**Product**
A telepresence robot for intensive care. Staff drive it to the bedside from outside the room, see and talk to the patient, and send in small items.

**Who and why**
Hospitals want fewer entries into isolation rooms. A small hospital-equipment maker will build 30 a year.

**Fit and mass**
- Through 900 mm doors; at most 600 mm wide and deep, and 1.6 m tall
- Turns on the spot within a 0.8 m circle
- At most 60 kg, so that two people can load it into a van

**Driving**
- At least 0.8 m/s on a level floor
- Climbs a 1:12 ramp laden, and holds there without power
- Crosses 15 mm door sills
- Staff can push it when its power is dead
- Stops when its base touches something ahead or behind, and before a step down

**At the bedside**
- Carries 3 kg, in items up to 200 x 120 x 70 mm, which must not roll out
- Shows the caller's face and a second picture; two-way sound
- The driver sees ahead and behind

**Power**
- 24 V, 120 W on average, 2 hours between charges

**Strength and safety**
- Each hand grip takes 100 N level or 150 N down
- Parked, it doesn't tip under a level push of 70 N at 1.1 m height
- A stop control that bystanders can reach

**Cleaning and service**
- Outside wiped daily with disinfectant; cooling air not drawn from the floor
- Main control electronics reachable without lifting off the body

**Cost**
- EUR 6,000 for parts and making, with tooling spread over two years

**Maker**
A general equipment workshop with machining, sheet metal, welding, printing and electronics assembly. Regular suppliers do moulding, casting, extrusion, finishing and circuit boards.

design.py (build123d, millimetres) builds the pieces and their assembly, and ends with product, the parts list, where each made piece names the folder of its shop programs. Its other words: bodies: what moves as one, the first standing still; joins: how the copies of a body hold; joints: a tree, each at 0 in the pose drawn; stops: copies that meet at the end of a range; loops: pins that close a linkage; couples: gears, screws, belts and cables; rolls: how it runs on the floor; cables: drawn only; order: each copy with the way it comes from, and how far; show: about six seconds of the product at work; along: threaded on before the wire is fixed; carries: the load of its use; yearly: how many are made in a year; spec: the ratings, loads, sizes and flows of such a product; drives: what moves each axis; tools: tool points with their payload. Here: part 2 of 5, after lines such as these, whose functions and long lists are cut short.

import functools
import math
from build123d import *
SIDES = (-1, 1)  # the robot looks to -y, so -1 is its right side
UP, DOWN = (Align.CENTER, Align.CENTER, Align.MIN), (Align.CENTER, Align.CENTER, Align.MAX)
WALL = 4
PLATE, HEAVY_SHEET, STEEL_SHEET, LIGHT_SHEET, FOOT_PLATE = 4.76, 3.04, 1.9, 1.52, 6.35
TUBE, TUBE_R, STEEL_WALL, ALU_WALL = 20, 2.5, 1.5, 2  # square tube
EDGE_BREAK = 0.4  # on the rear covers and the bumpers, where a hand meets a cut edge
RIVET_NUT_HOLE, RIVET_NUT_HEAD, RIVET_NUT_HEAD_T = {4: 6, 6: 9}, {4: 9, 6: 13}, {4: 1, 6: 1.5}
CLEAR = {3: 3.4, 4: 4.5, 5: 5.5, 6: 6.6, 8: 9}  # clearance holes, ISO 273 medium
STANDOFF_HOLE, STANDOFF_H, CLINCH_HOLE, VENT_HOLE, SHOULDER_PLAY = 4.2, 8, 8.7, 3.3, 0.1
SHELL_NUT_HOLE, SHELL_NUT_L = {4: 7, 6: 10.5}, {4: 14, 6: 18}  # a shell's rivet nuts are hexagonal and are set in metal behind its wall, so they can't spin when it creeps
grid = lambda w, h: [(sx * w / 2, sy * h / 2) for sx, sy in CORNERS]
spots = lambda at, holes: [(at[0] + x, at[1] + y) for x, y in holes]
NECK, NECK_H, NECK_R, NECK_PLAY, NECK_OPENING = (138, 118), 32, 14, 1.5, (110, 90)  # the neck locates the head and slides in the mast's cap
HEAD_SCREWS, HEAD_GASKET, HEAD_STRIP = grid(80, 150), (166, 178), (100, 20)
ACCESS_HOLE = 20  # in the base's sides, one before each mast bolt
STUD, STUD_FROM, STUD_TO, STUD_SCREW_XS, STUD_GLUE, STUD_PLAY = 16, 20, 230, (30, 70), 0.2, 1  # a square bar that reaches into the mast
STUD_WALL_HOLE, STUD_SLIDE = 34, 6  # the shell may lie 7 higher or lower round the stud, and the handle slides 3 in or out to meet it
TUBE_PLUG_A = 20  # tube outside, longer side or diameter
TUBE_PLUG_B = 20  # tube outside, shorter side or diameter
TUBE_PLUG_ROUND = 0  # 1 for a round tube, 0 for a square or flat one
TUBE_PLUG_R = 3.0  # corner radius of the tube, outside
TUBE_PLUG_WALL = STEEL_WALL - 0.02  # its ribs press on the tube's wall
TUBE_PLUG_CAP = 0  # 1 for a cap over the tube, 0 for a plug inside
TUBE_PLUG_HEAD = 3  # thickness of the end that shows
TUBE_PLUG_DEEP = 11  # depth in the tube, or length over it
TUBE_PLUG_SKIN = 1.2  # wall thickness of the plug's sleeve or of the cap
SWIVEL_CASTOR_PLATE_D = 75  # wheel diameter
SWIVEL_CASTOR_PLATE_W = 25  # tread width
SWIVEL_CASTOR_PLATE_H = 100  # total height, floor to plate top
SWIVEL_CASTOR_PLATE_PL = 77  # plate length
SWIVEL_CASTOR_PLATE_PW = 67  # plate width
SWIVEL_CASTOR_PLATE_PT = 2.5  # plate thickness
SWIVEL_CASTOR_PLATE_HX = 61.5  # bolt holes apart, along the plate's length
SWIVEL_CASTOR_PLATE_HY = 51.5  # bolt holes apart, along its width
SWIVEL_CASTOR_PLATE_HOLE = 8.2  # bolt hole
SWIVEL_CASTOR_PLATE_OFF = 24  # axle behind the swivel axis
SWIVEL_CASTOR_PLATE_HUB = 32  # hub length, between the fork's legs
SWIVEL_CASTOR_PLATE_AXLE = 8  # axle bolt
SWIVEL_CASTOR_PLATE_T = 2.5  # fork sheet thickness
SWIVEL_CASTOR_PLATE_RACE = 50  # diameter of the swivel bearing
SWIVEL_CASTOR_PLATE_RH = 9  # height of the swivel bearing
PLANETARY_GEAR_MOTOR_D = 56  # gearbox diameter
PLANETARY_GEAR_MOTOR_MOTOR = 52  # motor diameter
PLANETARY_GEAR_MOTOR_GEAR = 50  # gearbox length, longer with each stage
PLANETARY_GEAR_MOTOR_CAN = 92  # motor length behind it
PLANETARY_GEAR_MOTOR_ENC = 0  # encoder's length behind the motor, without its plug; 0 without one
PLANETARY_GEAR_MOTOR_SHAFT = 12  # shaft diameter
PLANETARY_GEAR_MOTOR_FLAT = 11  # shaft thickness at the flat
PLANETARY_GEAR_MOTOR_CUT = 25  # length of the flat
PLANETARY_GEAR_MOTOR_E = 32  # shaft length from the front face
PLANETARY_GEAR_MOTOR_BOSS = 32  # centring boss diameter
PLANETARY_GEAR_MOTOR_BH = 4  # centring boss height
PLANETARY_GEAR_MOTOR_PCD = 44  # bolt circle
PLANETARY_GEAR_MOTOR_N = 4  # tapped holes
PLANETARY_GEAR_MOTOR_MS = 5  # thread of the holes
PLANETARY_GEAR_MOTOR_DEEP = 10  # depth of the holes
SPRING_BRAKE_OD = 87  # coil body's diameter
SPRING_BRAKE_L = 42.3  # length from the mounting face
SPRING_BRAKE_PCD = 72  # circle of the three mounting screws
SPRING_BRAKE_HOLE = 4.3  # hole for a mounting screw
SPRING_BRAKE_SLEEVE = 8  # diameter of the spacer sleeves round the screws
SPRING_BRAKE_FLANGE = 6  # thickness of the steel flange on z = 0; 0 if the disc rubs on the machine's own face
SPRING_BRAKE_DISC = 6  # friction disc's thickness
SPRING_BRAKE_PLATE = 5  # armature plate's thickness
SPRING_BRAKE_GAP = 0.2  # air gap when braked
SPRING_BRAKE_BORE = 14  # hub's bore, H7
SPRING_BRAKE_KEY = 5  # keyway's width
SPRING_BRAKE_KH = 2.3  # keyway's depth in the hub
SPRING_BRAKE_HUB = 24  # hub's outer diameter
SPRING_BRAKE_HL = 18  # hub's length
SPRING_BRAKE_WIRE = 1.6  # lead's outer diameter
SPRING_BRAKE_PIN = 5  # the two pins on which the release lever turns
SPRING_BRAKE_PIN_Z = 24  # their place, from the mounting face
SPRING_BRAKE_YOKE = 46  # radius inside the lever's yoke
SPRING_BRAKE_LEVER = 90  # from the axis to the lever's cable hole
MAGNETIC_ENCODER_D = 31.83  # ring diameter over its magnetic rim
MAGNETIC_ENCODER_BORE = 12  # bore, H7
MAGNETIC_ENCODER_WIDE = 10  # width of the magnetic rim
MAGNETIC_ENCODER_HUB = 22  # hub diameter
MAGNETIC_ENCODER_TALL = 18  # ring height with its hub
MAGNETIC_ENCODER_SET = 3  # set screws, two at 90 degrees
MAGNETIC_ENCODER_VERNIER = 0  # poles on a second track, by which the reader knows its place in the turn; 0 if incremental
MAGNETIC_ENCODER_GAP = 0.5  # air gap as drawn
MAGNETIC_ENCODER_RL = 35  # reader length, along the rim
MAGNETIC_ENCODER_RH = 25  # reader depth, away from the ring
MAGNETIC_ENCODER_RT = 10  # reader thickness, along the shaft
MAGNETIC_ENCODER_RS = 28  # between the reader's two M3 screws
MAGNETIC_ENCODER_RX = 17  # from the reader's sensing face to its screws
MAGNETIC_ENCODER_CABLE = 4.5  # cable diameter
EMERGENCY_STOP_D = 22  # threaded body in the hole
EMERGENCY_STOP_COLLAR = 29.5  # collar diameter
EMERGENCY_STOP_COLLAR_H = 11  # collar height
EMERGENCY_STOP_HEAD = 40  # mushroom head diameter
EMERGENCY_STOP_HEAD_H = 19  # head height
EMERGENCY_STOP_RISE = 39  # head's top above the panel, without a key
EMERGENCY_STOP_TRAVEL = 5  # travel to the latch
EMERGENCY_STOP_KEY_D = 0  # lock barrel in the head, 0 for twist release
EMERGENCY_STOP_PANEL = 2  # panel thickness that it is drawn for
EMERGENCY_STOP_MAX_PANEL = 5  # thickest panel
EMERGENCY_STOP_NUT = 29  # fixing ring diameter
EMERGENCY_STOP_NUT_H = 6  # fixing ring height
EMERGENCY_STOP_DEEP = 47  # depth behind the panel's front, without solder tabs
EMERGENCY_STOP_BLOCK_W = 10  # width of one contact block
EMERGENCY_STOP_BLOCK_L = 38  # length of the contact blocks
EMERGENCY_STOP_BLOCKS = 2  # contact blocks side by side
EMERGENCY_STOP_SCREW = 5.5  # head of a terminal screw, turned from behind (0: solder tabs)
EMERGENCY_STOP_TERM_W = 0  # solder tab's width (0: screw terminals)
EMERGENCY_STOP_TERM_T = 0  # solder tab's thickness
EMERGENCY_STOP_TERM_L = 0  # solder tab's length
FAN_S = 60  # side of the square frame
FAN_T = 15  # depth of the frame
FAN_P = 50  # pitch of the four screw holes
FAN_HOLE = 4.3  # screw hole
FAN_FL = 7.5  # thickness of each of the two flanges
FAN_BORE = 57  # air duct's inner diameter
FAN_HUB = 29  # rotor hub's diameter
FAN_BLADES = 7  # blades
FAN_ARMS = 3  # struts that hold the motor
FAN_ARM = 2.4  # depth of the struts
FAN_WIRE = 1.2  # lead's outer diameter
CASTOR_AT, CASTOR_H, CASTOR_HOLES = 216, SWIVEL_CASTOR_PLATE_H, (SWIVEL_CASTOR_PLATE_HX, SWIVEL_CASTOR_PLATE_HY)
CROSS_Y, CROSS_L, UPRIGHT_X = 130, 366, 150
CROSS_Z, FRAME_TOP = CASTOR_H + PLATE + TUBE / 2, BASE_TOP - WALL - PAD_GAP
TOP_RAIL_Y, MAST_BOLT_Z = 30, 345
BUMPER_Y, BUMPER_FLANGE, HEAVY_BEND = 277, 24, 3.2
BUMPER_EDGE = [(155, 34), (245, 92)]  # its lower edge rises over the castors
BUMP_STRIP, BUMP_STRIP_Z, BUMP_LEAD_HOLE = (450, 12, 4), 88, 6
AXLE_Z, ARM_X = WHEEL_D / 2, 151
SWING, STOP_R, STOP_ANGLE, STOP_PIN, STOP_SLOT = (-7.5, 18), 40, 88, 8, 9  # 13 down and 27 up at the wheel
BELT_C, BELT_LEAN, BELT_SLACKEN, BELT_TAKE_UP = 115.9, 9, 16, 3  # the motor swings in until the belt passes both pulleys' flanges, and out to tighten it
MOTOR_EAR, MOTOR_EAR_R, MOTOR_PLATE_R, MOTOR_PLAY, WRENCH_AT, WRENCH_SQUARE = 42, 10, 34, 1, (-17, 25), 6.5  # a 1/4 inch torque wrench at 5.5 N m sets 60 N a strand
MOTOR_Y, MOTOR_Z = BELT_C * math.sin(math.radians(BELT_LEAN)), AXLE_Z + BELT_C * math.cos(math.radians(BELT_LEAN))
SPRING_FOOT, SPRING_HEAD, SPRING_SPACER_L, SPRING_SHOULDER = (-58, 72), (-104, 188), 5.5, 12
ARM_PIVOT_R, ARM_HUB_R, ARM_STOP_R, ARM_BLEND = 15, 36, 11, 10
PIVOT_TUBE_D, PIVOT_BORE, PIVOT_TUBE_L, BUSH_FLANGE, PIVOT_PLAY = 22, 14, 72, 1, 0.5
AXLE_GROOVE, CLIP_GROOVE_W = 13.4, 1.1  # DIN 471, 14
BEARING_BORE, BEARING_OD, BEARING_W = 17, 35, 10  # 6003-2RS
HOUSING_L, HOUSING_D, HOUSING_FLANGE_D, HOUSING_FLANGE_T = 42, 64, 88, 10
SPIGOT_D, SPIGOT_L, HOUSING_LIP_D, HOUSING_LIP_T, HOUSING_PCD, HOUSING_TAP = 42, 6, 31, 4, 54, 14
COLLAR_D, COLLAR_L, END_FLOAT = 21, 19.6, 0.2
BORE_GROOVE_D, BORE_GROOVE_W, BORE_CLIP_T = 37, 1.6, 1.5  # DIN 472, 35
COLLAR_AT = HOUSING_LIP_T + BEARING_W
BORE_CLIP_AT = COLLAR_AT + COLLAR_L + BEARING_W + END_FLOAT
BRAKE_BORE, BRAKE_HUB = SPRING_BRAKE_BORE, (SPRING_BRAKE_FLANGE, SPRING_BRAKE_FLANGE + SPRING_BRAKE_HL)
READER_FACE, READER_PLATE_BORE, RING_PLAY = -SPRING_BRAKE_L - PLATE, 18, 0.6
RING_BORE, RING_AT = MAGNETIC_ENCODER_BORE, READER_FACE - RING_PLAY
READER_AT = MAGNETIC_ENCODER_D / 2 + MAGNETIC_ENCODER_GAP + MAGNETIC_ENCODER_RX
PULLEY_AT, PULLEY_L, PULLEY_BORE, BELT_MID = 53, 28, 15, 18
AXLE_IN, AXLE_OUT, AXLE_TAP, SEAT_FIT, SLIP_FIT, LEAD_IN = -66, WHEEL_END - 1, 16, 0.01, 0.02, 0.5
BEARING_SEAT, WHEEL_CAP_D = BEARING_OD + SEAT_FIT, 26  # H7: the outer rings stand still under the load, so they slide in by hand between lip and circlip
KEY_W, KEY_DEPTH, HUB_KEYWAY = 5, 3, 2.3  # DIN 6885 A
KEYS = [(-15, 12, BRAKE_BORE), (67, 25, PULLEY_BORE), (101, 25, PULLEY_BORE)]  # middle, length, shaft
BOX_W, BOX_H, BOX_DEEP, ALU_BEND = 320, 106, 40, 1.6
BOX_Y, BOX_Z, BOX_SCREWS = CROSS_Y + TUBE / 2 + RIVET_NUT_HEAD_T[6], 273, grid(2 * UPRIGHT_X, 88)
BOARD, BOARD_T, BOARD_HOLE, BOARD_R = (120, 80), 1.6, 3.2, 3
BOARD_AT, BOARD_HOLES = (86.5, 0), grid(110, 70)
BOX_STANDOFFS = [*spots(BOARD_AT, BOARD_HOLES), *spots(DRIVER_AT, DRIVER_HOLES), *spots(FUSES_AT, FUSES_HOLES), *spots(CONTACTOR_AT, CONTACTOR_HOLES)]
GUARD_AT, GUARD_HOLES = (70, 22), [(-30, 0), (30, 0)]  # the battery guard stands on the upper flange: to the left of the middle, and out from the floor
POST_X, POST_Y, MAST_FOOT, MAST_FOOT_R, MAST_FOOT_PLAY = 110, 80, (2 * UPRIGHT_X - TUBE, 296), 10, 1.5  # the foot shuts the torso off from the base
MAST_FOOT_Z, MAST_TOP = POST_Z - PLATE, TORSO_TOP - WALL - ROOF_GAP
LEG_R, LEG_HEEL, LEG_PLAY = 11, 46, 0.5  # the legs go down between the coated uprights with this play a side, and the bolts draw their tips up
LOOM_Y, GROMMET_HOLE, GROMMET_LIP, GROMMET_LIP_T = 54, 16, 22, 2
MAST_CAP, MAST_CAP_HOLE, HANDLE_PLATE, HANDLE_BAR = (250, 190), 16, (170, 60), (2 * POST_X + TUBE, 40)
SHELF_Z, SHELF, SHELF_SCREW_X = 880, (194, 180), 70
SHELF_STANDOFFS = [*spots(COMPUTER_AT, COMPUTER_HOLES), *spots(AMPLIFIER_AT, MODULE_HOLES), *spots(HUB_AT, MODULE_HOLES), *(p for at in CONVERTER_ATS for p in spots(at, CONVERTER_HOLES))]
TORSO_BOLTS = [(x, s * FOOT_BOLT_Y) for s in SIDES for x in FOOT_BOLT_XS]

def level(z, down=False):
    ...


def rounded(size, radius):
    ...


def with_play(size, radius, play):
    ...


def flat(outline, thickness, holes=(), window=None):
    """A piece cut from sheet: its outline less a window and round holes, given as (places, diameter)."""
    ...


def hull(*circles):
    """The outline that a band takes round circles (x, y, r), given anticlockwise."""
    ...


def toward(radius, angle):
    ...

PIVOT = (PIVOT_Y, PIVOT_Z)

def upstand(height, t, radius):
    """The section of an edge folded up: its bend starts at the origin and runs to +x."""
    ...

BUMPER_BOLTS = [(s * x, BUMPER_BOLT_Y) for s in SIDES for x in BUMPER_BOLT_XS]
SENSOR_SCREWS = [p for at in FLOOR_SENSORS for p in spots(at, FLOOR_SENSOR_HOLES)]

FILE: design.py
def make_bumper(edge_break=EDGE_BREAK):
    """Drawn on its face, as it is folded; y is the height above the floor. Its flange lies on two castor pads."""
    seat, half = CASTOR_H + PLATE, BUMPER_EDGE[-1][0]
    side = [*BUMPER_EDGE, (half, seat - HEAVY_BEND)]
    with BuildPart() as bumper:
        with BuildSketch():
            Polygon(*side, *[(-x, y) for x, y in side[::-1]], align=None)
        extrude(amount=HEAVY_SHEET)
        with BuildSketch(Plane((0, seat - HEAVY_BEND, 0), (0, 1, 0), (1, 0, 0))):
            add(upstand(BUMPER_FLANGE, HEAVY_SHEET, HEAVY_BEND))
        extrude(amount=half, both=True)
        for places, d in ((SENSOR_SCREWS, CLEAR[3]), ([(0, BUMP_STRIP_Z)], BUMP_LEAD_HOLE)):
            with Locations(*places):
                Hole(d / 2)
        with Locations(Plane.XZ.offset(-seat)), Locations(*[(x, BUMPER_Y - y) for x, y in BUMPER_BOLTS]):
            Hole(CLEAR[5] / 2, 2 * HEAVY_SHEET)
        if edge_break:  # both sides of the lower edge, which a hand under the skirt meets
            chamfer(bumper.edges().filter_by(GeomType.LINE).filter_by(Plane.XY).filter_by(lambda e: e.center().Y < BUMPER_EDGE[-1][1]), edge_break)
    return bumper.part


def make_control_box():
    floor = BOX_H - 2 * (ALU_BEND + LIGHT_SHEET)
    with BuildPart() as box:
        Box(BOX_W, floor, LIGHT_SHEET, align=UP)
        for s in SIDES:
            with BuildSketch(Plane((0, s * floor / 2, 0), (0, s, 0), (s, 0, 0))):
                add(upstand(BOX_DEEP, LIGHT_SHEET, ALU_BEND))
            extrude(amount=BOX_W / 2, both=True)
        for places, d in ((BOX_SCREWS, CLEAR[6]), (BOX_STANDOFFS, STANDOFF_HOLE)):
            with Locations(*places):
                Hole(d / 2)
        with Locations(Plane.XZ.offset(-BOX_H / 2)), Locations(*[(-x, y) for x, y in spots(GUARD_AT, GUARD_HOLES)]):
            Hole(STANDOFF_HOLE / 2, 2 * LIGHT_SHEET)
    return box.part


def make_controller_board():
    return flat(rounded(BOARD, BOARD_R), BOARD_T, [(BOARD_HOLES, BOARD_HOLE)])


def make_mast_foot():
    return flat(rounded(MAST_FOOT, MAST_FOOT_R), PLATE, [(TORSO_BOLTS, CLEAR[6]), ([(-POST_X, LOOM_Y)], GROMMET_HOLE)])


def make_mast_leg():
    """A gusset under the mast's foot, welded in a jig, just inside the span of the uprights. Its toe stands on a top rail, and its tip is bolted to an upright."""
    toe, tip = FRAME_TOP - MAST_FOOT_Z, (CROSS_Y, MAST_BOLT_Z - MAST_FOOT_Z)
    with BuildSketch() as outline:
        add(hull((LEG_HEEL, 0, 0), (LEG_HEEL, toe, 0), (*tip, LEG_R), (MAST_FOOT[1] / 2 - MAST_FOOT_R, 0, 0)))
        with Locations((LEG_HEEL, 0)):
            Rectangle(LEG_HEEL - TOP_RAIL_Y + TUBE / 2, -toe, align=Align.MAX)
    return flat(outline.sketch, PLATE, [([tip], CLINCH_HOLE)])


def make_mast_cap():
    """It steadies the head's neck sideways and leaves its height free."""
    return flat(rounded(MAST_CAP, 6), HEAVY_SHEET, [(HEAD_SCREWS, MAST_CAP_HOLE)], with_play(NECK, NECK_R, NECK_PLAY))


def make_handle_plate():
    with BuildSketch() as window:
        Rectangle(STUD + STUD_PLAY, STUD + STUD_PLAY)
    return flat(rounded(HANDLE_PLATE, 4), FOOT_PLATE, window=window.sketch)


HANDLE_SCREWS = [(s * x, 0) for s in SIDES for x in STUD_SCREW_XS]


def make_handle_bar():
    with BuildPart() as bar:
        with BuildSketch():
            Rectangle(*HANDLE_BAR)
            with Locations(*HANDLE_SCREWS):
                SlotCenterToCenter(STUD_SLIDE, CLEAR[6], mode=Mode.SUBTRACT)
        extrude(amount=FOOT_PLATE)
    return bar.part


SHELF_SCREWS = grid(2 * SHELF_SCREW_X, 2 * POST_Y)


def make_shelf():
    return flat(rounded(SHELF, 4), LIGHT_SHEET, [(SHELF_SCREWS, CLEAR[4]), (SHELF_STANDOFFS, STANDOFF_HOLE)])


# ================================================================ Drive
def polar(pcd, count, start):
    return [toward(pcd / 2, start + 360 * k / count) for k in range(count)]


HOUSING_SCREWS, BRAKE_SCREWS, MOTOR_SCREWS = polar(HOUSING_PCD, 4, 45), polar(SPRING_BRAKE_PCD, 3, 30), polar(PLANETARY_GEAR_MOTOR_PCD, 4, 0)  # the belt hides none of these
READER_SCREWS = [(s * MAGNETIC_ENCODER_RS / 2, READER_AT) for s in SIDES]
LEVER_ANGLE = 30  # each brake's release lever points up and to the rear, over one of its screws
CABLE_STOP = toward(SPRING_BRAKE_LEVER, LEVER_ANGLE)
STOP_AT, = spots(PIVOT, [toward(STOP_R, STOP_ANGLE)])
MOTOR_EARS = spots((MOTOR_Y, MOTOR_Z), polar(2 * MOTOR_EAR, 2, -BELT_LEAN))  # the motor's plate turns on the rear one and is clamped at both
SLACKEN_TURN, TAKE_UP_TURN = (math.degrees(math.asin(way / MOTOR_EAR)) for way in (BELT_SLACKEN, BELT_TAKE_UP))
PITCH = {3: 0.5, 4: 0.7, 5: 0.8, 6: 1, 8: 1.25}


def drilled_depth(d, depth):
    return depth + 4 * PITCH[d]


def tapped_hole(d, depth):
    """A blind metric thread from z = 0 up, with the rest of its core hole."""
    core, floor = (d - PITCH[d]) / 2, drilled_depth(d, depth)
    with BuildPart() as hole:
        with BuildSketch(Plane.XZ):
            Polygon((0, 0), (d / 2, 0), (d / 2, depth), (core, depth), (core, floor), (0, floor + core / math.tan(math.radians(59))), align=None)
        revolve(axis=Axis.Z)
    return hole.part


def make_swing_arm():
    """Its x and y are the robot's y and z. The gearbox reaches through a curved window."""
    axle, (rear, front) = (0, AXLE_Z), MOTOR_EARS
    crown, = spots(axle, [toward(BELT_C + BELT_TAKE_UP, 90 - BELT_LEAN)])
    with BuildPart() as arm:
        with BuildSketch() as outline:
            add(hull((*PIVOT, ARM_PIVOT_R), (*axle, ARM_HUB_R), (*STOP_AT, ARM_STOP_R)))
            add(hull((*axle, ARM_HUB_R), (*rear, MOTOR_EAR_R), (*crown, ARM_HUB_R), (*front, MOTOR_EAR_R)))
            fillet(outline.vertices().sort_by_distance((-ARM_HUB_R, AXLE_Z + 20, 0))[0], ARM_BLEND)
            for places, d in (([PIVOT], PIVOT_TUBE_D + 0.2), ([axle], SPIGOT_D + 0.2), (spots(axle, HOUSING_SCREWS), CLEAR[5]), (MOTOR_EARS, 5),
                              ([SPRING_FOOT], 5 + SHOULDER_PLAY), ([STOP_AT], 6 + SHOULDER_PLAY)):
                with Locations(*places):
                    Circle(d / 2, mode=Mode.SUBTRACT)
            sweep = Edge.make_circle(MOTOR_EAR, Plane((*rear, 0)), 180 - BELT_LEAN - TAKE_UP_TURN, 180 - BELT_LEAN + SLACKEN_TURN)
            SlotArc(sweep, PLANETARY_GEAR_MOTOR_D + MOTOR_PLAY, mode=Mode.SUBTRACT)
        extrude(amount=PLATE)
    return arm.part


def make_motor_plate():
    """About the motor's axis, with y pointing away from the wheel. It turns on one bolt, and the other runs in its slot."""
    sweep = Edge.make_circle(2 * MOTOR_EAR, Plane((MOTOR_EAR, 0, 0)), 180 - SLACKEN_TURN, 180 + TAKE_UP_TURN)
    slack, tight = ((end.X, end.Y, MOTOR_EAR_R) for end in (sweep @ 0, sweep @ 1))
    with BuildSketch() as openings:
        SlotArc(sweep, CLEAR[5])
        with Locations(WRENCH_AT):
            Rectangle(WRENCH_SQUARE, WRENCH_SQUARE)
    outline = hull((MOTOR_EAR, 0, MOTOR_EAR_R), (0, 0, MOTOR_PLATE_R), slack, tight, (0, 0, MOTOR_PLATE_R))
    return flat(outline, PLATE, [([(0, 0)], PLANETARY_GEAR_MOTOR_BOSS + 0.2), ([*MOTOR_SCREWS, (MOTOR_EAR, 0)], CLEAR[5])], openings.sketch)


def turned(profile):
    """A piece turned about z from its half section (r, z)."""
    with BuildPart() as piece:
        with BuildSketch(Plane.XZ):
            Polygon(*profile, align=None)
        revolve(axis=Axis.Z)
    return piece.part


def make_pivot_tube():
    with BuildPart() as part:
        Cylinder(PIVOT_TUBE_D / 2, PIVOT_TUBE_L, align=UP)
        Hole(PIVOT_BORE / 2)
        chamfer(part.edges().filter_by(GeomType.CIRCLE), LEAD_IN)
    return part.part


def make_bearing_housing():
    top, bore, groove, c = HOUSING_L + SPIGOT_L, BEARING_SEAT / 2, BORE_CLIP_AT + BORE_CLIP_T, LEAD_IN
    with BuildPart() as housing:
        add(turned([(HOUSING_LIP_D / 2, 0), (HOUSING_FLANGE_D / 2 - c, 0), (HOUSING_FLANGE_D / 2, c), (HOUSING_FLANGE_D / 2, HOUSING_FLANGE_T - c), (HOUSING_FLANGE_D / 2 - c, HOUSING_FLANGE_T),
                    (HOUSING_D / 2, HOUSING_FLANGE_T), (HOUSING_D / 2, HOUSING_L - c), (HOUSING_D / 2 - c, HOUSING_L), (SPIGOT_D / 2, HOUSING_L), (SPIGOT_D / 2, top - c), (SPIGOT_D / 2 - c, top),
                    (bore + c, top), (bore, top - c), (bore, groove), (BORE_GROOVE_D / 2, groove), (BORE_GROOVE_D / 2, groove - BORE_GROOVE_W), (bore, groove - BORE_GROOVE_W),
                    (bore, HOUSING_LIP_T), (HOUSING_LIP_D / 2, HOUSING_LIP_T)]))
        with Locations(*BRAKE_SCREWS):
            Cylinder(4 / 2, HOUSING_FLANGE_T, align=UP, mode=Mode.SUBTRACT)
        with Locations(level(HOUSING_L, True)), Locations(*HOUSING_SCREWS):
            add(tapped_hole(5, HOUSING_TAP), mode=Mode.SUBTRACT)
    return housing.part


# The axle's steps from its inner end: diameter, from, to
AXLE_STEPS = [(RING_BORE - SLIP_FIT, AXLE_IN, RING_AT), (BRAKE_BORE - SLIP_FIT, RING_AT, -BRAKE_HUB[0]), (BEARING_BORE + SEAT_FIT, -BRAKE_HUB[0], COLLAR_AT),
              (COLLAR_D, COLLAR_AT, COLLAR_AT + COLLAR_L), (BEARING_BORE + SEAT_FIT, COLLAR_AT + COLLAR_L, PULLEY_AT), (PULLEY_BORE - SLIP_FIT, PULLEY_AT, AXLE_OUT)]
AXLE_CHAMFER = 0.3


def make_axle():
    with BuildPart() as axle:
        for d, start, end in AXLE_STEPS:
            with Locations((0, 0, start)):
                Cylinder(d / 2, end - start, align=UP)
        leads = [(d, start) for d, start, _ in AXLE_STEPS[:3]] + [(d, end) for d, _, end in AXLE_STEPS[4:]]
        chamfer([e for e in axle.edges().filter_by(GeomType.CIRCLE) if any(abs(2 * e.radius - d) + abs(e.arc_center.Z - z) < 1e-3 for d, z in leads)], AXLE_CHAMFER)
        with BuildSketch(Plane.XY.offset(-BRAKE_HUB[1])):
            Circle(BRAKE_BORE / 2)
            Circle(AXLE_GROOVE / 2, mode=Mode.SUBTRACT)
        extrude(amount=-CLIP_GROOVE_W, mode=Mode.SUBTRACT)
        for middle, length, d in KEYS:
            with BuildSketch(Plane((0, KEY_DEPTH - d / 2, middle), (0, 0, 1), (0, -1, 0))):
                SlotOverall(length, KEY_W)
            extrude(amount=KEY_W, mode=Mode.SUBTRACT)
        with Locations(level(AXLE_OUT, True)):
            add(tapped_hole(6, AXLE_TAP), mode=Mode.SUBTRACT)
    return axle.part


def make_wheel_cap():
    """It draws wheel and pulley against the axle's shoulder."""
    with BuildSketch() as outline:
        Circle(WHEEL_CAP_D / 2)
    return flat(outline.sketch, PLATE, [([(0, 0)], CLEAR[6])])


def make_reader_plate():
    """It carries the encoder's reader and, on a finger, the sheath of the brake's release cable. The right one is turned over."""
    with BuildSketch() as outline:
        add(hull(*[(x, y, 7) for x, y in (BRAKE_SCREWS[2], BRAKE_SCREWS[0])], *[(x, y, 9) for x, y in READER_SCREWS[::-1]], (*BRAKE_SCREWS[1], 7)))
        add(hull((0, 0, 12), (*CABLE_STOP, 7)))
    return flat(outline.sketch, PLATE, [([(0, 0)], READER_PLATE_BORE), (BRAKE_SCREWS, CLEAR[4]), (READER_SCREWS, 3), ([CABLE_STOP], 6)])


# ================================================================ Standard parts
BUTTON_HEAD = {3: (5.7, 1.65, 2), 4: (7.6, 2.2, 2.5), 5: (9.5, 2.75, 3), 6: (10.5, 3.3, 4), 8: (14, 4.4, 5)}  # ISO 7380: across, high, key
CAP_HEAD = {3: (5.5, 3, 2.5), 4: (7, 4, 3), 6: (10, 6, 5)}  # ISO 4762
FLANGE_HEAD = {5: (8, 5.4, 11.8, 1), 6: (10, 6.6, 14.2, 1.1)}  # DIN 6921: across flats, high, flange, its edge


def screw(d, length, head, dome=0):
    across, high, key = head
    with BuildPart() as part:
        with BuildSketch(Plane.XZ):
            with BuildLine():
                Polyline((across / 2 * (1 - dome), high), (0, high), (0, -length), (d / 2, -length), (d / 2, 0), (across / 2, 0), (across / 2, 0.15 * high))
                if dome:
                    RadiusArc((across / 2, 0.15 * high), (across / 2 * (1 - dome), high), -0.6 * across)
                else:
                    Line((across / 2, 0.15 * high), (across / 2, high))
            make_face()
        revolve(axis=Axis.Z)
        if key:
            with BuildSketch(Plane.XY.offset(high)):
                RegularPolygon(key / 2, 6, major_radius=False)
            extrude(amount=-0.6 * high, mode=Mode.SUBTRACT)
    return part.part


def make_button_screw(d, length):
    return screw(d, length, BUTTON_HEAD[d], 0.5)


def make_cap_screw(d, length):
    return screw(d, length, CAP_HEAD[d])


def make_shoulder_screw(d, shoulder, thread, length, head):  # ISO 7379
    with BuildPart() as part:
        Cylinder(d / 2, shoulder, align=UP)
        with Locations((0, 0, shoulder)):
            add(screw(thread, shoulder + length, head))
    return part.part


def make_nut(d, flats, high):
    with BuildPart() as nut:
        with BuildSketch():
            RegularPolygon(flats / 2, 6, major_radius=False)
            Circle(d / 2, mode=Mode.SUBTRACT)
        extrude(amount=high)
    return nut.part


def make_lock_nut(d, flats, high, overall):  # ISO 10511
    with BuildPart() as nut:
        add(make_nut(d, flats, high))
        add(turned([(d / 2, high), (0.47 * flats, high), (0.4 * flats, overall), (d / 2, overall)]))
    return nut.part


def make_flange_nut(d, flats, high, flange, edge):  # DIN 6923, its teeth left off
    with BuildPart() as nut:
        add(make_nut(d, flats, high))
        add(turned([(d / 2, 0), (flange / 2, 0), (flange / 2, edge), (flats / 2 - 0.2, 1.7 * edge), (d / 2, 1.7 * edge)]))
    return nut.part


def make_flange_bolt(d, length):  # DIN 6921
    flats, high, flange, edge = FLANGE_HEAD[d]
    with BuildPart() as bolt:
        with BuildSketch():
            RegularPolygon(flats / 2, 6, major_radius=False)
        extrude(amount=high)
        add(turned([(0, -length), (d / 2, -length), (d / 2, 0), (flange / 2, 0), (flange / 2, edge), (flats / 2 - 0.2, 1.9 * edge), (0, 1.9 * edge)]))
    return bolt.part


def make_ring(bore, outside, high):
    return turned([(bore / 2, 0), (outside / 2, 0), (outside / 2, high), (bore / 2, high)])


def make_flanged(bore, body, length, flange, flange_t):
    """A sleeve that reaches down from z = 0 under a flange: a bush or a rivet nut."""
    return turned([(bore / 2, -length), (body / 2, -length), (body / 2, 0), (flange / 2, 0), (flange / 2, flange_t), (bore / 2, flange_t)])


def make_rivet_nut(d, length):
    """Drawn before it is set, without its collar"""
    return make_flanged(d, RIVET_NUT_HOLE[d] - 0.1, length, RIVET_NUT_HEAD[d], RIVET_NUT_HEAD_T[d])


def make_hex_rivet_nut(d):
    """Drawn before it is set, without its collar"""
    with BuildPart() as nut:
        add(make_ring(d, RIVET_NUT_HEAD[d], RIVET_NUT_HEAD_T[d]))
        with Locations((0, 0, -SHELL_NUT_L[d])):
            add(make_nut(d, RIVET_NUT_HOLE[d] - 0.1, SHELL_NUT_L[d]))
    return nut.part


def make_grommet():
    bore, groove, lip, top = MAST_LOOM_D / 2, GROMMET_HOLE / 2, GROMMET_LIP / 2, PLATE + GROMMET_LIP_T
    return turned([(bore, -2 * GROMMET_LIP_T), (groove - 1, -2 * GROMMET_LIP_T), (groove + 1, -1), (groove + 1, 0), (groove, 0), (groove, PLATE), (lip, PLATE), (lip, top), (bore, top)])


def make_access_plug():
    """Six fingers, whose barbs catch behind the shell's wall."""
    r = ACCESS_HOLE / 2
    with BuildPart() as plug:
        add(turned([(0, 0), (r - 1.2, 0), (r - 1.2, -WALL - 3), (r - 0.5, -WALL - 3), (r + 0.4, -WALL - 0.5), (r - 0.1, -WALL), (r - 0.1, 0), (r + 2, 0), (r + 2, 0.6), (r, 1.4), (0, 1.4)]))
        with PolarLocations(r, 6):
            Box(4, 2, WALL + 3, align=DOWN, mode=Mode.SUBTRACT)
    return plug.part


ADJUSTER_L, ADJUSTER_SEAT = 22, 14


def make_cable_adjuster():
    """A hollow M6 screw with its lock nut, drawn as one"""
    with BuildPart() as adjuster:
        add(turned([(1.1, -PLATE), (3, -PLATE), (3, ADJUSTER_SEAT - 2), (4, ADJUSTER_SEAT - 2), (4, ADJUSTER_L), (2.6, ADJUSTER_L), (2.6, ADJUSTER_SEAT), (1.1, ADJUSTER_SEAT)]))
        add(make_nut(6, 10, 3.2))
    return adjuster.part


TIE_W, TIE_T, TIE_HEAD, BUNDLE_GAP = 3.6, 1.2, (4.6, 6.4, 6.2), 0.2
LEAD_D, DRIVE_LOOM_D, MAST_LOOM_D = 4, 8, 10
off = lambda carrier, bundle: carrier / 2 + BUNDLE_GAP + bundle / 2  # from the middle of what carries a bundle to the bundle's


def make_cable_tie(bundle, round_carrier=0):
    """Closed round a square tube, or a round carrier of that diameter, and the bundle that lies on its +x side."""
    corner = TUBE / 2 - TUBE_R
    carrier = [(0, 0, round_carrier / 2)] if round_carrier else [(sx * corner, sy * corner, TUBE_R) for sx, sy in ((1, 1), (-1, 1), (-1, -1), (1, -1))]
    circles = [(off(round_carrier or TUBE, bundle), 0, bundle / 2), *carrier]
    with BuildPart() as tie:
        with BuildSketch():
            add(hull(*[(x, y, r + TIE_T) for x, y, r in circles]))
            add(hull(*circles), mode=Mode.SUBTRACT)
        extrude(amount=TIE_W / 2, both=True)
        with Locations((circles[0][0] + (bundle + TIE_HEAD[0] + TIE_T) / 2, 0)):
            Box(*TIE_HEAD)
    return tie.part


def make_circlip(inside, outside, t, lug_r):
    with BuildPart() as clip:
        with BuildSketch():
            Circle(outside / 2)
            Circle(inside / 2, mode=Mode.SUBTRACT)
            with Locations((-2.4, lug_r), (2.4, lug_r)):
                Circle(1.7)
                Circle(0.85, mode=Mode.SUBTRACT)
            Rectangle(1.2, outside, align=(Align.CENTER, Align.MIN), mode=Mode.SUBTRACT)
        extrude(amount=t)
    return clip.part


def make_key(length):
    with BuildPart() as key:
        with BuildSketch():
            SlotOverall(length, KEY_W)
        extrude(amount=KEY_W)
    return key.part


# ================================================================ Bought units, as their data sheets draw them
def tube_plug_helper(inset, z, height):
    """A slice of the tube's outline, set in by inset."""
    with BuildPart() as slice:
        with BuildSketch(Plane.XY.offset(z)):
            if TUBE_PLUG_ROUND:
                Circle(TUBE_PLUG_A / 2 - inset)
            else:
                RectangleRounded(TUBE_PLUG_A - 2 * inset, TUBE_PLUG_B - 2 * inset, max(TUBE_PLUG_R - inset, 0.5))
        extrude(amount=height)
    return slice.part


def make_tube_plug_plug():
    with BuildPart() as plug:
        if TUBE_PLUG_CAP:  # a soft sleeve, closed at the end
            add(tube_plug_helper(-TUBE_PLUG_SKIN, -TUBE_PLUG_DEEP, TUBE_PLUG_DEEP + TUBE_PLUG_HEAD))
            fillet(plug.faces().sort_by(Axis.Z)[-1].edges(), TUBE_PLUG_SKIN * 0.8)
            add(tube_plug_helper(0, -TUBE_PLUG_DEEP, TUBE_PLUG_DEEP), mode=Mode.SUBTRACT)
        else:
            add(tube_plug_helper(0, 0, TUBE_PLUG_HEAD))
            fillet(plug.faces().sort_by(Axis.Z)[-1].edges(), TUBE_PLUG_HEAD * 0.4)
            sleeve = TUBE_PLUG_WALL + 1.2  # the ribs fill the room between sleeve and tube
            add(tube_plug_helper(sleeve, -TUBE_PLUG_DEEP, TUBE_PLUG_DEEP))
            for k in range(4):
                add(tube_plug_helper(TUBE_PLUG_WALL, -TUBE_PLUG_DEEP * (k + 1) / 4.6, 0.9))
            add(tube_plug_helper(sleeve + TUBE_PLUG_SKIN, -TUBE_PLUG_DEEP, TUBE_PLUG_DEEP), mode=Mode.SUBTRACT)
    return plug.part


def make_swivel_castor_plate_plate():
    with BuildPart() as plate:
        with Locations((0, 0, -SWIVEL_CASTOR_PLATE_PT / 2)):
            Box(SWIVEL_CASTOR_PLATE_PL, SWIVEL_CASTOR_PLATE_PW, SWIVEL_CASTOR_PLATE_PT)
        fillet(plate.edges().filter_by(Axis.Z), 2.5 * SWIVEL_CASTOR_PLATE_PT)
        with GridLocations(SWIVEL_CASTOR_PLATE_HX, SWIVEL_CASTOR_PLATE_HY, 2, 2):
            Hole(SWIVEL_CASTOR_PLATE_HOLE / 2)
        with Locations((0, 0, -SWIVEL_CASTOR_PLATE_PT)):  # upper ball race
            Cone(0.36 * SWIVEL_CASTOR_PLATE_RACE, 0.46 * SWIVEL_CASTOR_PLATE_RACE, 0.45 * SWIVEL_CASTOR_PLATE_RH, rotation=(180, 0, 0), align=(Align.CENTER, Align.CENTER, Align.MIN))
        floor = SWIVEL_CASTOR_PLATE_PT + SWIVEL_CASTOR_PLATE_RH + SWIVEL_CASTOR_PLATE_T
        with Locations((0, 0, -floor / 2 - 0.2)):  # king pin, riveted under the fork
            Cylinder(SWIVEL_CASTOR_PLATE_AXLE / 2 + 1, floor + 0.4 - SWIVEL_CASTOR_PLATE_PT)
        with Locations((0, 0, -floor - 0.2)):
            Cone(0.8 * SWIVEL_CASTOR_PLATE_AXLE + 1, 0.6 * SWIVEL_CASTOR_PLATE_AXLE, 0.3 * SWIVEL_CASTOR_PLATE_AXLE, rotation=(180, 0, 0), align=(Align.CENTER, Align.CENTER, Align.MIN))
        Cylinder(0.8 * SWIVEL_CASTOR_PLATE_AXLE, SWIVEL_CASTOR_PLATE_PT, mode=Mode.SUBTRACT)  # the pin's head lies sunk in the plate
    return plate.part


def make_swivel_castor_plate_fork():
    top, axle = -SWIVEL_CASTOR_PLATE_PT - SWIVEL_CASTOR_PLATE_RH, SWIVEL_CASTOR_PLATE_D / 2 - SWIVEL_CASTOR_PLATE_H
    with BuildPart() as fork:
        with BuildSketch(Plane.YZ):  # bent sheet: a crown and two legs
            with Locations((0, top - SWIVEL_CASTOR_PLATE_H)):
                RectangleRounded(SWIVEL_CASTOR_PLATE_HUB + 2 * SWIVEL_CASTOR_PLATE_T, 2 * SWIVEL_CASTOR_PLATE_H, 2.5 * SWIVEL_CASTOR_PLATE_T)
                RectangleRounded(SWIVEL_CASTOR_PLATE_HUB, 2 * SWIVEL_CASTOR_PLATE_H - 2 * SWIVEL_CASTOR_PLATE_T, 1.5 * SWIVEL_CASTOR_PLATE_T, mode=Mode.SUBTRACT)
        extrude(amount=2 * SWIVEL_CASTOR_PLATE_D, both=True)
        with BuildSketch(Plane.XZ):  # outline from the side
            with Locations((-SWIVEL_CASTOR_PLATE_OFF, axle)):
                Circle(1.3 * SWIVEL_CASTOR_PLATE_AXLE)
            with Locations((0, top - SWIVEL_CASTOR_PLATE_RH / 2)):
                Rectangle(SWIVEL_CASTOR_PLATE_RACE, SWIVEL_CASTOR_PLATE_RH)
            make_hull()
        extrude(amount=SWIVEL_CASTOR_PLATE_D, both=True, mode=Mode.INTERSECT)
        with Locations((0, 0, top)):  # lower ball race
            Cone(SWIVEL_CASTOR_PLATE_RACE / 2, 0.46 * SWIVEL_CASTOR_PLATE_RACE, 0.5 * SWIVEL_CASTOR_PLATE_RH, align=(Align.CENTER, Align.CENTER, Align.MIN))
        with Locations((0, 0, top)):
            Cylinder(SWIVEL_CASTOR_PLATE_AXLE / 2 + 1.1, 3 * SWIVEL_CASTOR_PLATE_RH, mode=Mode.SUBTRACT)
        with Locations(Location((-SWIVEL_CASTOR_PLATE_OFF, 0, axle), (90, 0, 0))):
            Cylinder(SWIVEL_CASTOR_PLATE_AXLE / 2, SWIVEL_CASTOR_PLATE_HUB + 2 * SWIVEL_CASTOR_PLATE_T + 1.6 * SWIVEL_CASTOR_PLATE_AXLE)
        for side in (-1, 1):  # bolt head and nut
            with BuildSketch(Plane((-SWIVEL_CASTOR_PLATE_OFF, side * (SWIVEL_CASTOR_PLATE_HUB / 2 + SWIVEL_CASTOR_PLATE_T), axle), (1, 0, 0), (0, side, 0))):
                RegularPolygon(0.8 * SWIVEL_CASTOR_PLATE_AXLE, 6, major_radius=False)
            extrude(amount=0.65 * SWIVEL_CASTOR_PLATE_AXLE)
    return fork.part

def make_swivel_castor_plate_wheel():
    with BuildPart() as wheel:
        with Locations(Location((-SWIVEL_CASTOR_PLATE_OFF, 0, SWIVEL_CASTOR_PLATE_D / 2 - SWIVEL_CASTOR_PLATE_H), (90, 0, 0))):
            Cylinder(SWIVEL_CASTOR_PLATE_D / 2, SWIVEL_CASTOR_PLATE_W)
        fillet(wheel.edges().filter_by(GeomType.CIRCLE), 0.16 * SWIVEL_CASTOR_PLATE_W)
        for side in (-1, 1):
            with Locations(Location((-SWIVEL_CASTOR_PLATE_OFF, side * SWIVEL_CASTOR_PLATE_W / 2, SWIVEL_CASTOR_PLATE_D / 2 - SWIVEL_CASTOR_PLATE_H), (90, 0, 0))):
                Cylinder(0.38 * SWIVEL_CASTOR_PLATE_D, 0.06 * SWIVEL_CASTOR_PLATE_W, mode=Mode.SUBTRACT)  # the rim lies in from the tread
                Cylinder(0.33 * SWIVEL_CASTOR_PLATE_D, 0.6 * SWIVEL_CASTOR_PLATE_W, mode=Mode.SUBTRACT)
        with Locations(Location((-SWIVEL_CASTOR_PLATE_OFF, 0, SWIVEL_CASTOR_PLATE_D / 2 - SWIVEL_CASTOR_PLATE_H), (90, 0, 0))):
            Cylinder(0.9 * SWIVEL_CASTOR_PLATE_AXLE + 2, SWIVEL_CASTOR_PLATE_HUB - 0.4)
            Cylinder(SWIVEL_CASTOR_PLATE_AXLE / 2 + 0.1, 2 * SWIVEL_CASTOR_PLATE_HUB, mode=Mode.SUBTRACT)
    return wheel.part


def make_planetary_gear_motor_gearbox():
    with BuildPart() as box:
        with Locations((0, 0, -PLANETARY_GEAR_MOTOR_GEAR / 2)):
            Cylinder(PLANETARY_GEAR_MOTOR_D / 2, PLANETARY_GEAR_MOTOR_GEAR)
        chamfer(box.edges(), 0.4)
        with BuildSketch(Plane.XY.offset(-PLANETARY_GEAR_MOTOR_DEEP - 1), Plane.XY.offset(2 - PLANETARY_GEAR_MOTOR_GEAR)):
            Circle(PLANETARY_GEAR_MOTOR_D / 2)
            Circle(PLANETARY_GEAR_MOTOR_D / 2 - 0.4, mode=Mode.SUBTRACT)
        extrude(amount=0.5, mode=Mode.SUBTRACT)  # joints of front cover, ring gear and motor flange
        with Locations((0, 0, PLANETARY_GEAR_MOTOR_BH / 2)):
            Cylinder(PLANETARY_GEAR_MOTOR_BOSS / 2, PLANETARY_GEAR_MOTOR_BH)
        with PolarLocations(PLANETARY_GEAR_MOTOR_PCD / 2, PLANETARY_GEAR_MOTOR_N, 45):
            Cylinder(PLANETARY_GEAR_MOTOR_MS / 2, 2 * PLANETARY_GEAR_MOTOR_DEEP, mode=Mode.SUBTRACT)
        Cylinder(PLANETARY_GEAR_MOTOR_SHAFT / 2 + 0.1, 2 * PLANETARY_GEAR_MOTOR_DEEP, mode=Mode.SUBTRACT)
    return box.part


def make_planetary_gear_motor_motor():
    end = -PLANETARY_GEAR_MOTOR_GEAR - PLANETARY_GEAR_MOTOR_CAN
    with BuildPart() as motor:
        with Locations((0, 0, end + PLANETARY_GEAR_MOTOR_CAN / 2)):
            Cylinder(PLANETARY_GEAR_MOTOR_MOTOR / 2, PLANETARY_GEAR_MOTOR_CAN)
        fillet(motor.edges().group_by(Axis.Z)[0], PLANETARY_GEAR_MOTOR_MOTOR * 0.03)
        with Locations((0, 0, end + PLANETARY_GEAR_MOTOR_CAN * 0.45)):
            Cylinder(PLANETARY_GEAR_MOTOR_MOTOR / 2 + 0.08, PLANETARY_GEAR_MOTOR_CAN * 0.6)  # flux ring rolled round the can
        if PLANETARY_GEAR_MOTOR_ENC:
            with Locations((0, 0, end - PLANETARY_GEAR_MOTOR_ENC / 2)):
                Cylinder(PLANETARY_GEAR_MOTOR_MOTOR * 0.45, PLANETARY_GEAR_MOTOR_ENC)  # encoder under its cap
            with Locations((0, -PLANETARY_GEAR_MOTOR_MOTOR * 0.2, end - PLANETARY_GEAR_MOTOR_ENC - 2)):
                Box(15, 5, 5)  # six-way plug
            with Locations((0, -PLANETARY_GEAR_MOTOR_MOTOR * 0.2, end - PLANETARY_GEAR_MOTOR_ENC - 3)):
                Box(13, 3.6, 4, mode=Mode.SUBTRACT)
        else:
            with Locations((0, 0, end - 1)):
                Cylinder(PLANETARY_GEAR_MOTOR_MOTOR * 0.16, 2)  # rear bearing
            with Locations((PLANETARY_GEAR_MOTOR_MOTOR * 0.33, 0, end - 2.5), (-PLANETARY_GEAR_MOTOR_MOTOR * 0.33, 0, end - 2.5)):
                Box(0.5, PLANETARY_GEAR_MOTOR_MOTOR * 0.09, 7)  # terminals
    return motor.part


def make_planetary_gear_motor_shaft():
    with BuildPart() as shaft:
        with Locations((0, 0, (PLANETARY_GEAR_MOTOR_E - PLANETARY_GEAR_MOTOR_DEEP) / 2)):
            Cylinder(PLANETARY_GEAR_MOTOR_SHAFT / 2, PLANETARY_GEAR_MOTOR_E + PLANETARY_GEAR_MOTOR_DEEP)
        chamfer(shaft.edges().group_by(Axis.Z)[-1], 0.4)
        with Locations((PLANETARY_GEAR_MOTOR_FLAT, 0, PLANETARY_GEAR_MOTOR_E - PLANETARY_GEAR_MOTOR_CUT / 2)):
            Box(PLANETARY_GEAR_MOTOR_SHAFT, PLANETARY_GEAR_MOTOR_SHAFT, PLANETARY_GEAR_MOTOR_CUT, mode=Mode.SUBTRACT)  # the flat
    return shaft.part


def spring_brake_helper(d, low, high):
    """Upright round bars where the three screws pass."""
    with BuildPart() as bars:
        with Locations(*[(SPRING_BRAKE_PCD / 2 * math.cos(math.radians(a)), SPRING_BRAKE_PCD / 2 * math.sin(math.radians(a)), (low + high) / 2) for a in (90, 210, 330)]):
            Cylinder(d / 2, high - low)
    return bars.part


def make_spring_brake_body():
    low = SPRING_BRAKE_FLANGE + SPRING_BRAKE_DISC + SPRING_BRAKE_PLATE + SPRING_BRAKE_GAP
    with BuildPart() as body:
        with Locations((0, 0, (low + SPRING_BRAKE_L) / 2)):
            Cylinder(SPRING_BRAKE_OD / 2, SPRING_BRAKE_L - low)
        chamfer(body.edges().group_by(Axis.Z)[-1], 0.01 * SPRING_BRAKE_OD)
        with Locations((0, 0, SPRING_BRAKE_L)):
            Cylinder(SPRING_BRAKE_PCD * 0.36, 1.6, mode=Mode.SUBTRACT)  # shallow recess on the back
        add(spring_brake_helper(SPRING_BRAKE_SLEEVE, 0, low + 1))
        if SPRING_BRAKE_FLANGE:
            with Locations((0, 0, SPRING_BRAKE_FLANGE / 2)):
                Cylinder(SPRING_BRAKE_OD / 2, SPRING_BRAKE_FLANGE)
        with Locations((0, 0, SPRING_BRAKE_L / 2)):
            Cylinder(SPRING_BRAKE_HUB / 2 + 0.5, SPRING_BRAKE_L, mode=Mode.SUBTRACT)
        add(spring_brake_helper(SPRING_BRAKE_HOLE, 0, SPRING_BRAKE_L), mode=Mode.SUBTRACT)
        with Locations((0, -SPRING_BRAKE_OD / 2, low + 0.3 * (SPRING_BRAKE_L - low))):
            Box(2 * SPRING_BRAKE_WIRE + 1, 6, SPRING_BRAKE_WIRE + 1, mode=Mode.SUBTRACT)  # where the leads come out
        for s in SIDES:
            with Locations(Plane((s * (SPRING_BRAKE_OD / 2 - 1), 0, SPRING_BRAKE_PIN_Z), z_dir=(s, 0, 0))):
                Cylinder(SPRING_BRAKE_PIN / 2, 8, align=UP)
    return body.part


def make_spring_brake_lever():
    """A yoke over the coil body. Tilted away from the mounting face, it draws the armature off the disc; its two draw bolts are left off"""
    inside, outside = SPRING_BRAKE_YOKE, SPRING_BRAKE_YOKE + 3
    with BuildPart() as lever:
        with BuildSketch(Plane.XY.offset(SPRING_BRAKE_PIN_Z)):
            Circle(outside)
            Rectangle(6, SPRING_BRAKE_LEVER + 5, align=(Align.CENTER, Align.MIN))
            Circle(inside, mode=Mode.SUBTRACT)
            split(bisect_by=Plane.XZ.offset(6), keep=Keep.BOTTOM)
        extrude(amount=4, both=True)
        with Locations(Plane.YZ), Locations((0, SPRING_BRAKE_PIN_Z)):
            Hole(SPRING_BRAKE_PIN / 2 + 0.05)
        with Locations((0, SPRING_BRAKE_LEVER)):
            Hole(1)
    return lever.part


def make_spring_brake_plate():
    low = SPRING_BRAKE_FLANGE + SPRING_BRAKE_DISC
    with BuildPart() as plate:
        with Locations((0, 0, low + SPRING_BRAKE_PLATE / 2)):
            Cylinder(SPRING_BRAKE_OD / 2 - 0.5, SPRING_BRAKE_PLATE)
            Cylinder(SPRING_BRAKE_HUB / 2 + 0.5, SPRING_BRAKE_PLATE, mode=Mode.SUBTRACT)
        add(spring_brake_helper(SPRING_BRAKE_SLEEVE + 0.4, low, low + SPRING_BRAKE_PLATE), mode=Mode.SUBTRACT)  # it slides on the sleeves
    return plate.part


def make_spring_brake_rotor():
    with BuildPart() as rotor:
        with Locations((0, 0, SPRING_BRAKE_FLANGE + SPRING_BRAKE_DISC / 2)):
            Cylinder((SPRING_BRAKE_PCD - SPRING_BRAKE_SLEEVE) / 2 - 1, SPRING_BRAKE_DISC)
        with Locations((0, 0, SPRING_BRAKE_FLANGE + SPRING_BRAKE_HL / 2)):
            Cylinder(SPRING_BRAKE_HUB / 2, SPRING_BRAKE_HL)
            Cylinder(SPRING_BRAKE_BORE / 2, SPRING_BRAKE_HL, mode=Mode.SUBTRACT)
            Box(SPRING_BRAKE_KEY, SPRING_BRAKE_BORE / 2 + SPRING_BRAKE_KH, SPRING_BRAKE_HL, align=(Align.CENTER, Align.MIN, Align.CENTER), mode=Mode.SUBTRACT)
    return rotor.part


def make_magnetic_encoder_reader():
    face = MAGNETIC_ENCODER_D / 2 + MAGNETIC_ENCODER_GAP
    with BuildPart() as reader:
        with Locations((face, 0, 0)):
            Box(MAGNETIC_ENCODER_RH, MAGNETIC_ENCODER_RL, MAGNETIC_ENCODER_RT, align=(Align.MIN, Align.CENTER, Align.MIN))
        fillet(reader.edges().filter_by(Axis.Z), 1.5)
        chamfer(reader.faces().sort_by(Axis.Z)[-1].edges(), 0.5)
        for wide, deep in ((3.4, MAGNETIC_ENCODER_RT), (5.8, 3.2)):  # slots for M3 socket heads, to set the air gap
            with BuildSketch(Plane.XY.offset(MAGNETIC_ENCODER_RT)):
                with Locations((face + MAGNETIC_ENCODER_RX, -MAGNETIC_ENCODER_RS / 2), (face + MAGNETIC_ENCODER_RX, MAGNETIC_ENCODER_RS / 2)):
                    SlotCenterToCenter(2, wide)
            extrude(amount=-deep, mode=Mode.SUBTRACT)
        with Locations(Location((face + MAGNETIC_ENCODER_RH, 0, MAGNETIC_ENCODER_RT / 2), (0, 90, 0))):
            Cylinder(MAGNETIC_ENCODER_CABLE / 2 + 1.2, 4, align=(Align.CENTER, Align.CENTER, Align.MIN))  # the cable's sleeve
        with Locations((face + 4, 0, MAGNETIC_ENCODER_RT)):
            Cylinder(1, 0.6, mode=Mode.SUBTRACT)  # marks the sensing point
    return reader.part


def make_magnetic_encoder_ring():
    up = (Align.CENTER, Align.CENTER, Align.MIN)
    with BuildPart() as ring:
        Cylinder(MAGNETIC_ENCODER_D / 2, MAGNETIC_ENCODER_WIDE, align=up)
        for z in (0, MAGNETIC_ENCODER_WIDE - 0.4):  # the edges of the magnetic rim, 1.5 mm thick
            with BuildSketch(Plane.XY.offset(z)):
                Circle(MAGNETIC_ENCODER_D / 2 - 1.5)
                Circle(MAGNETIC_ENCODER_D / 2 - 1.8, mode=Mode.SUBTRACT)
            extrude(amount=0.4, mode=Mode.SUBTRACT)
        if MAGNETIC_ENCODER_VERNIER:
            with BuildSketch(Plane.XY.offset(MAGNETIC_ENCODER_WIDE / 2 - 0.15)):  # parts the two tracks
                Circle(MAGNETIC_ENCODER_D / 2 + 1)
                Circle(MAGNETIC_ENCODER_D / 2 - 0.2, mode=Mode.SUBTRACT)
            extrude(amount=0.3, mode=Mode.SUBTRACT)
        Cylinder(MAGNETIC_ENCODER_HUB / 2, MAGNETIC_ENCODER_TALL, align=up)
        chamfer(ring.edges().group_by(Axis.Z)[-1], 0.5)
        Cylinder(MAGNETIC_ENCODER_BORE / 2, MAGNETIC_ENCODER_TALL, align=up, mode=Mode.SUBTRACT)
        for turn in (0, 90):
            with Locations(Location((0, 0, MAGNETIC_ENCODER_WIDE + 4), (-turn, 90 - turn, 0))):
                Cylinder(MAGNETIC_ENCODER_SET / 2, MAGNETIC_ENCODER_HUB, align=up, mode=Mode.SUBTRACT)
    return ring.part


def make_emergency_stop_body():
    with BuildPart() as body:
        Cylinder(EMERGENCY_STOP_COLLAR / 2, EMERGENCY_STOP_COLLAR_H, align=(Align.CENTER, Align.CENTER, Align.MIN))
        fillet(body.edges().group_by(Axis.Z)[-1], 1.2)
        Cylinder(EMERGENCY_STOP_D / 2, EMERGENCY_STOP_MAX_PANEL + EMERGENCY_STOP_NUT_H + 2, rotation=(180, 0, 0), align=(Align.CENTER, Align.CENTER, Align.MIN))
        with Locations((0, 0, EMERGENCY_STOP_COLLAR_H)):
            Cylinder(0.41 * EMERGENCY_STOP_D + 0.15, 2 * EMERGENCY_STOP_TRAVEL + 2, mode=Mode.SUBTRACT)  # the head's stem slides here
    return body.part


def make_emergency_stop_head():
    with BuildPart() as head:
        with Locations((0, 0, EMERGENCY_STOP_RISE - EMERGENCY_STOP_HEAD_H / 2)):
            Cylinder(EMERGENCY_STOP_HEAD / 2, EMERGENCY_STOP_HEAD_H)
        fillet(head.edges().group_by(Axis.Z)[-1], 0.5 * EMERGENCY_STOP_HEAD_H)
        fillet(head.edges().group_by(Axis.Z)[0], 1.5)
        with Locations((0, 0, EMERGENCY_STOP_COLLAR_H - 0.8)):
            Cylinder(0.41 * EMERGENCY_STOP_D, EMERGENCY_STOP_RISE - EMERGENCY_STOP_COLLAR_H - 2, align=(Align.CENTER, Align.CENTER, Align.MIN))
        if EMERGENCY_STOP_KEY_D:
            with Locations((0, 0, EMERGENCY_STOP_RISE - 1)):
                Cylinder(EMERGENCY_STOP_KEY_D / 2, 5, align=(Align.CENTER, Align.CENTER, Align.MIN))
            with Locations((0, 0, EMERGENCY_STOP_RISE + 4)):
                Box(2, 0.55 * EMERGENCY_STOP_KEY_D, 6, mode=Mode.SUBTRACT)  # keyway
        else:
            with BuildSketch(Plane.XY.offset(EMERGENCY_STOP_RISE)):  # arrows that show the way to turn
                for a in (0, 120, 240):
                    SlotArc(CenterArc((0, 0), 0.19 * EMERGENCY_STOP_HEAD, a, 60), 0.035 * EMERGENCY_STOP_HEAD)
                    with Locations(Location((0.19 * EMERGENCY_STOP_HEAD * math.cos(math.radians(a)), 0.19 * EMERGENCY_STOP_HEAD * math.sin(math.radians(a)), 0), (0, 0, a + 30))):
                        RegularPolygon(0.07 * EMERGENCY_STOP_HEAD, 3)
            extrude(amount=-0.7, mode=Mode.SUBTRACT)
    return head.part


def make_emergency_stop_nut():
    with BuildPart() as nut:
        with Locations((0, 0, -EMERGENCY_STOP_PANEL - EMERGENCY_STOP_NUT_H / 2)):
            Cylinder(EMERGENCY_STOP_NUT / 2, EMERGENCY_STOP_NUT_H)
            with PolarLocations(EMERGENCY_STOP_NUT / 2, 12):
                Cylinder(0.05 * EMERGENCY_STOP_NUT, EMERGENCY_STOP_NUT_H, mode=Mode.SUBTRACT)
            Cylinder(EMERGENCY_STOP_D / 2, EMERGENCY_STOP_NUT_H, mode=Mode.SUBTRACT)
    return nut.part


def make_emergency_stop_contacts():
    top = -EMERGENCY_STOP_MAX_PANEL - EMERGENCY_STOP_NUT_H - 2
    with BuildPart() as contacts:
        with Locations((0, 0, top - 3)):
            Box(EMERGENCY_STOP_COLLAR, EMERGENCY_STOP_COLLAR, 6)  # coupling on the body's end
        fillet(contacts.edges().filter_by(Axis.Z), 2)
        with Locations((0, 0, (top - 6 - EMERGENCY_STOP_DEEP) / 2)):
            with GridLocations(EMERGENCY_STOP_BLOCK_W, 0, EMERGENCY_STOP_BLOCKS, 1):
                Box(EMERGENCY_STOP_BLOCK_W - 0.3, EMERGENCY_STOP_BLOCK_L, EMERGENCY_STOP_DEEP + top - 6)
        if EMERGENCY_STOP_SCREW:
            with GridLocations(EMERGENCY_STOP_BLOCK_W, EMERGENCY_STOP_BLOCK_L, EMERGENCY_STOP_BLOCKS, 2):
                with Locations((0, 0, 8 - EMERGENCY_STOP_DEEP)):
                    Box(4.5, 12, 4.5, mode=Mode.SUBTRACT)  # the wire goes in at the block's end
            with GridLocations(EMERGENCY_STOP_BLOCK_W, EMERGENCY_STOP_BLOCK_L - 10, EMERGENCY_STOP_BLOCKS, 2):
                with Locations((0, 0, -EMERGENCY_STOP_DEEP)):
                    Cylinder(EMERGENCY_STOP_SCREW / 2 + 0.5, 6, mode=Mode.SUBTRACT)
                with Locations((0, 0, 2.2 - EMERGENCY_STOP_DEEP)):
                    Cylinder(EMERGENCY_STOP_SCREW / 2, 2.4)  # terminal screw, sunk
                with Locations((0, 0, 1 - EMERGENCY_STOP_DEEP)):
                    Box(EMERGENCY_STOP_SCREW, 1, 1.6, mode=Mode.SUBTRACT)
        else:
            with Locations((0, 0, -EMERGENCY_STOP_DEEP - EMERGENCY_STOP_TERM_L / 2)):
                with GridLocations(EMERGENCY_STOP_BLOCK_W, EMERGENCY_STOP_BLOCK_L - 1.6 * EMERGENCY_STOP_TERM_W, EMERGENCY_STOP_BLOCKS, 2):
                    Box(EMERGENCY_STOP_TERM_W, EMERGENCY_STOP_TERM_T, EMERGENCY_STOP_TERM_L)
    return contacts.part


def make_fan_frame():
    with BuildPart() as frame:
        with BuildSketch(Plane.XY, Plane.XY.offset(FAN_T - FAN_FL)):
            RectangleRounded(FAN_S, FAN_S, (FAN_S - FAN_P) * 0.42)
        extrude(amount=FAN_FL)
        with Locations((0, 0, FAN_T / 2)):
            Cylinder(FAN_S / 2 - 0.2, FAN_T)
            Cylinder(FAN_BORE / 2, FAN_T, mode=Mode.SUBTRACT)
        with Locations((0, 0, FAN_ARM / 2)):
            Cylinder(FAN_HUB / 2, FAN_ARM)  # motor's base, with the circuit board inside
        reach = (FAN_BORE + 1 - FAN_HUB) / 2 + 1
        for k in range(FAN_ARMS):
            with Locations(Location((0, 0, 0), (0, 0, 360 / FAN_ARMS * k - 90)) * Location((FAN_HUB / 2 - 1 + reach / 2, 0, FAN_ARM / 2))):
                Box(reach, 2 * FAN_WIRE + 1.4, FAN_ARM)
        with Locations(*[(x, y, FAN_T / 2) for x in (-FAN_P / 2, FAN_P / 2) for y in (-FAN_P / 2, FAN_P / 2)]):
            Cylinder(FAN_HOLE / 2, FAN_T, mode=Mode.SUBTRACT)
        with Locations((0, -FAN_HUB / 2 + 1 - FAN_S / 2, FAN_WIRE / 2)):
            Box(2 * FAN_WIRE + 0.1, FAN_S, FAN_WIRE + 0.1, mode=Mode.SUBTRACT)  # the leads' channel, out through the flange
    return frame.part


def make_fan_rotor():
    low, high = FAN_ARM + 0.4, FAN_T - 0.5
    tall, tip = high - low - 0.8, FAN_BORE / 2 - 0.012 * FAN_S - 0.1
    with BuildPart() as blade:
        for r, lean in ((FAN_HUB / 2 - 0.6, 48), (tip + 2, 28)):
            c, s = math.cos(math.radians(lean)), math.sin(math.radians(lean))
            half = tall / s / 2 * 0.94
            with BuildSketch(Plane((r, 0, (low + high) / 2), (0, c, s), (1, 0, 0))):
                with BuildLine():
                    ThreePointArc((-half, 0), (0, half * 0.14 + 0.5 + FAN_S / 150), (half, 0))
                    ThreePointArc((half, 0), (0, half * 0.14), (-half, 0))
                make_face()
        loft()
        with Locations((0, 0, (low + high) / 2)):
            Cylinder(tip, high - low, mode=Mode.INTERSECT)
    with BuildPart() as rotor:
        with Locations((0, 0, (low + high) / 2)):
            Cylinder(FAN_HUB / 2, high - low)
        fillet(rotor.edges().group_by(Axis.Z)[-1], FAN_HUB * 0.04)
        for k in range(FAN_BLADES):
            add(blade.part.rotate(Axis.Z, 360 / FAN_BLADES * k))
    return rotor.part
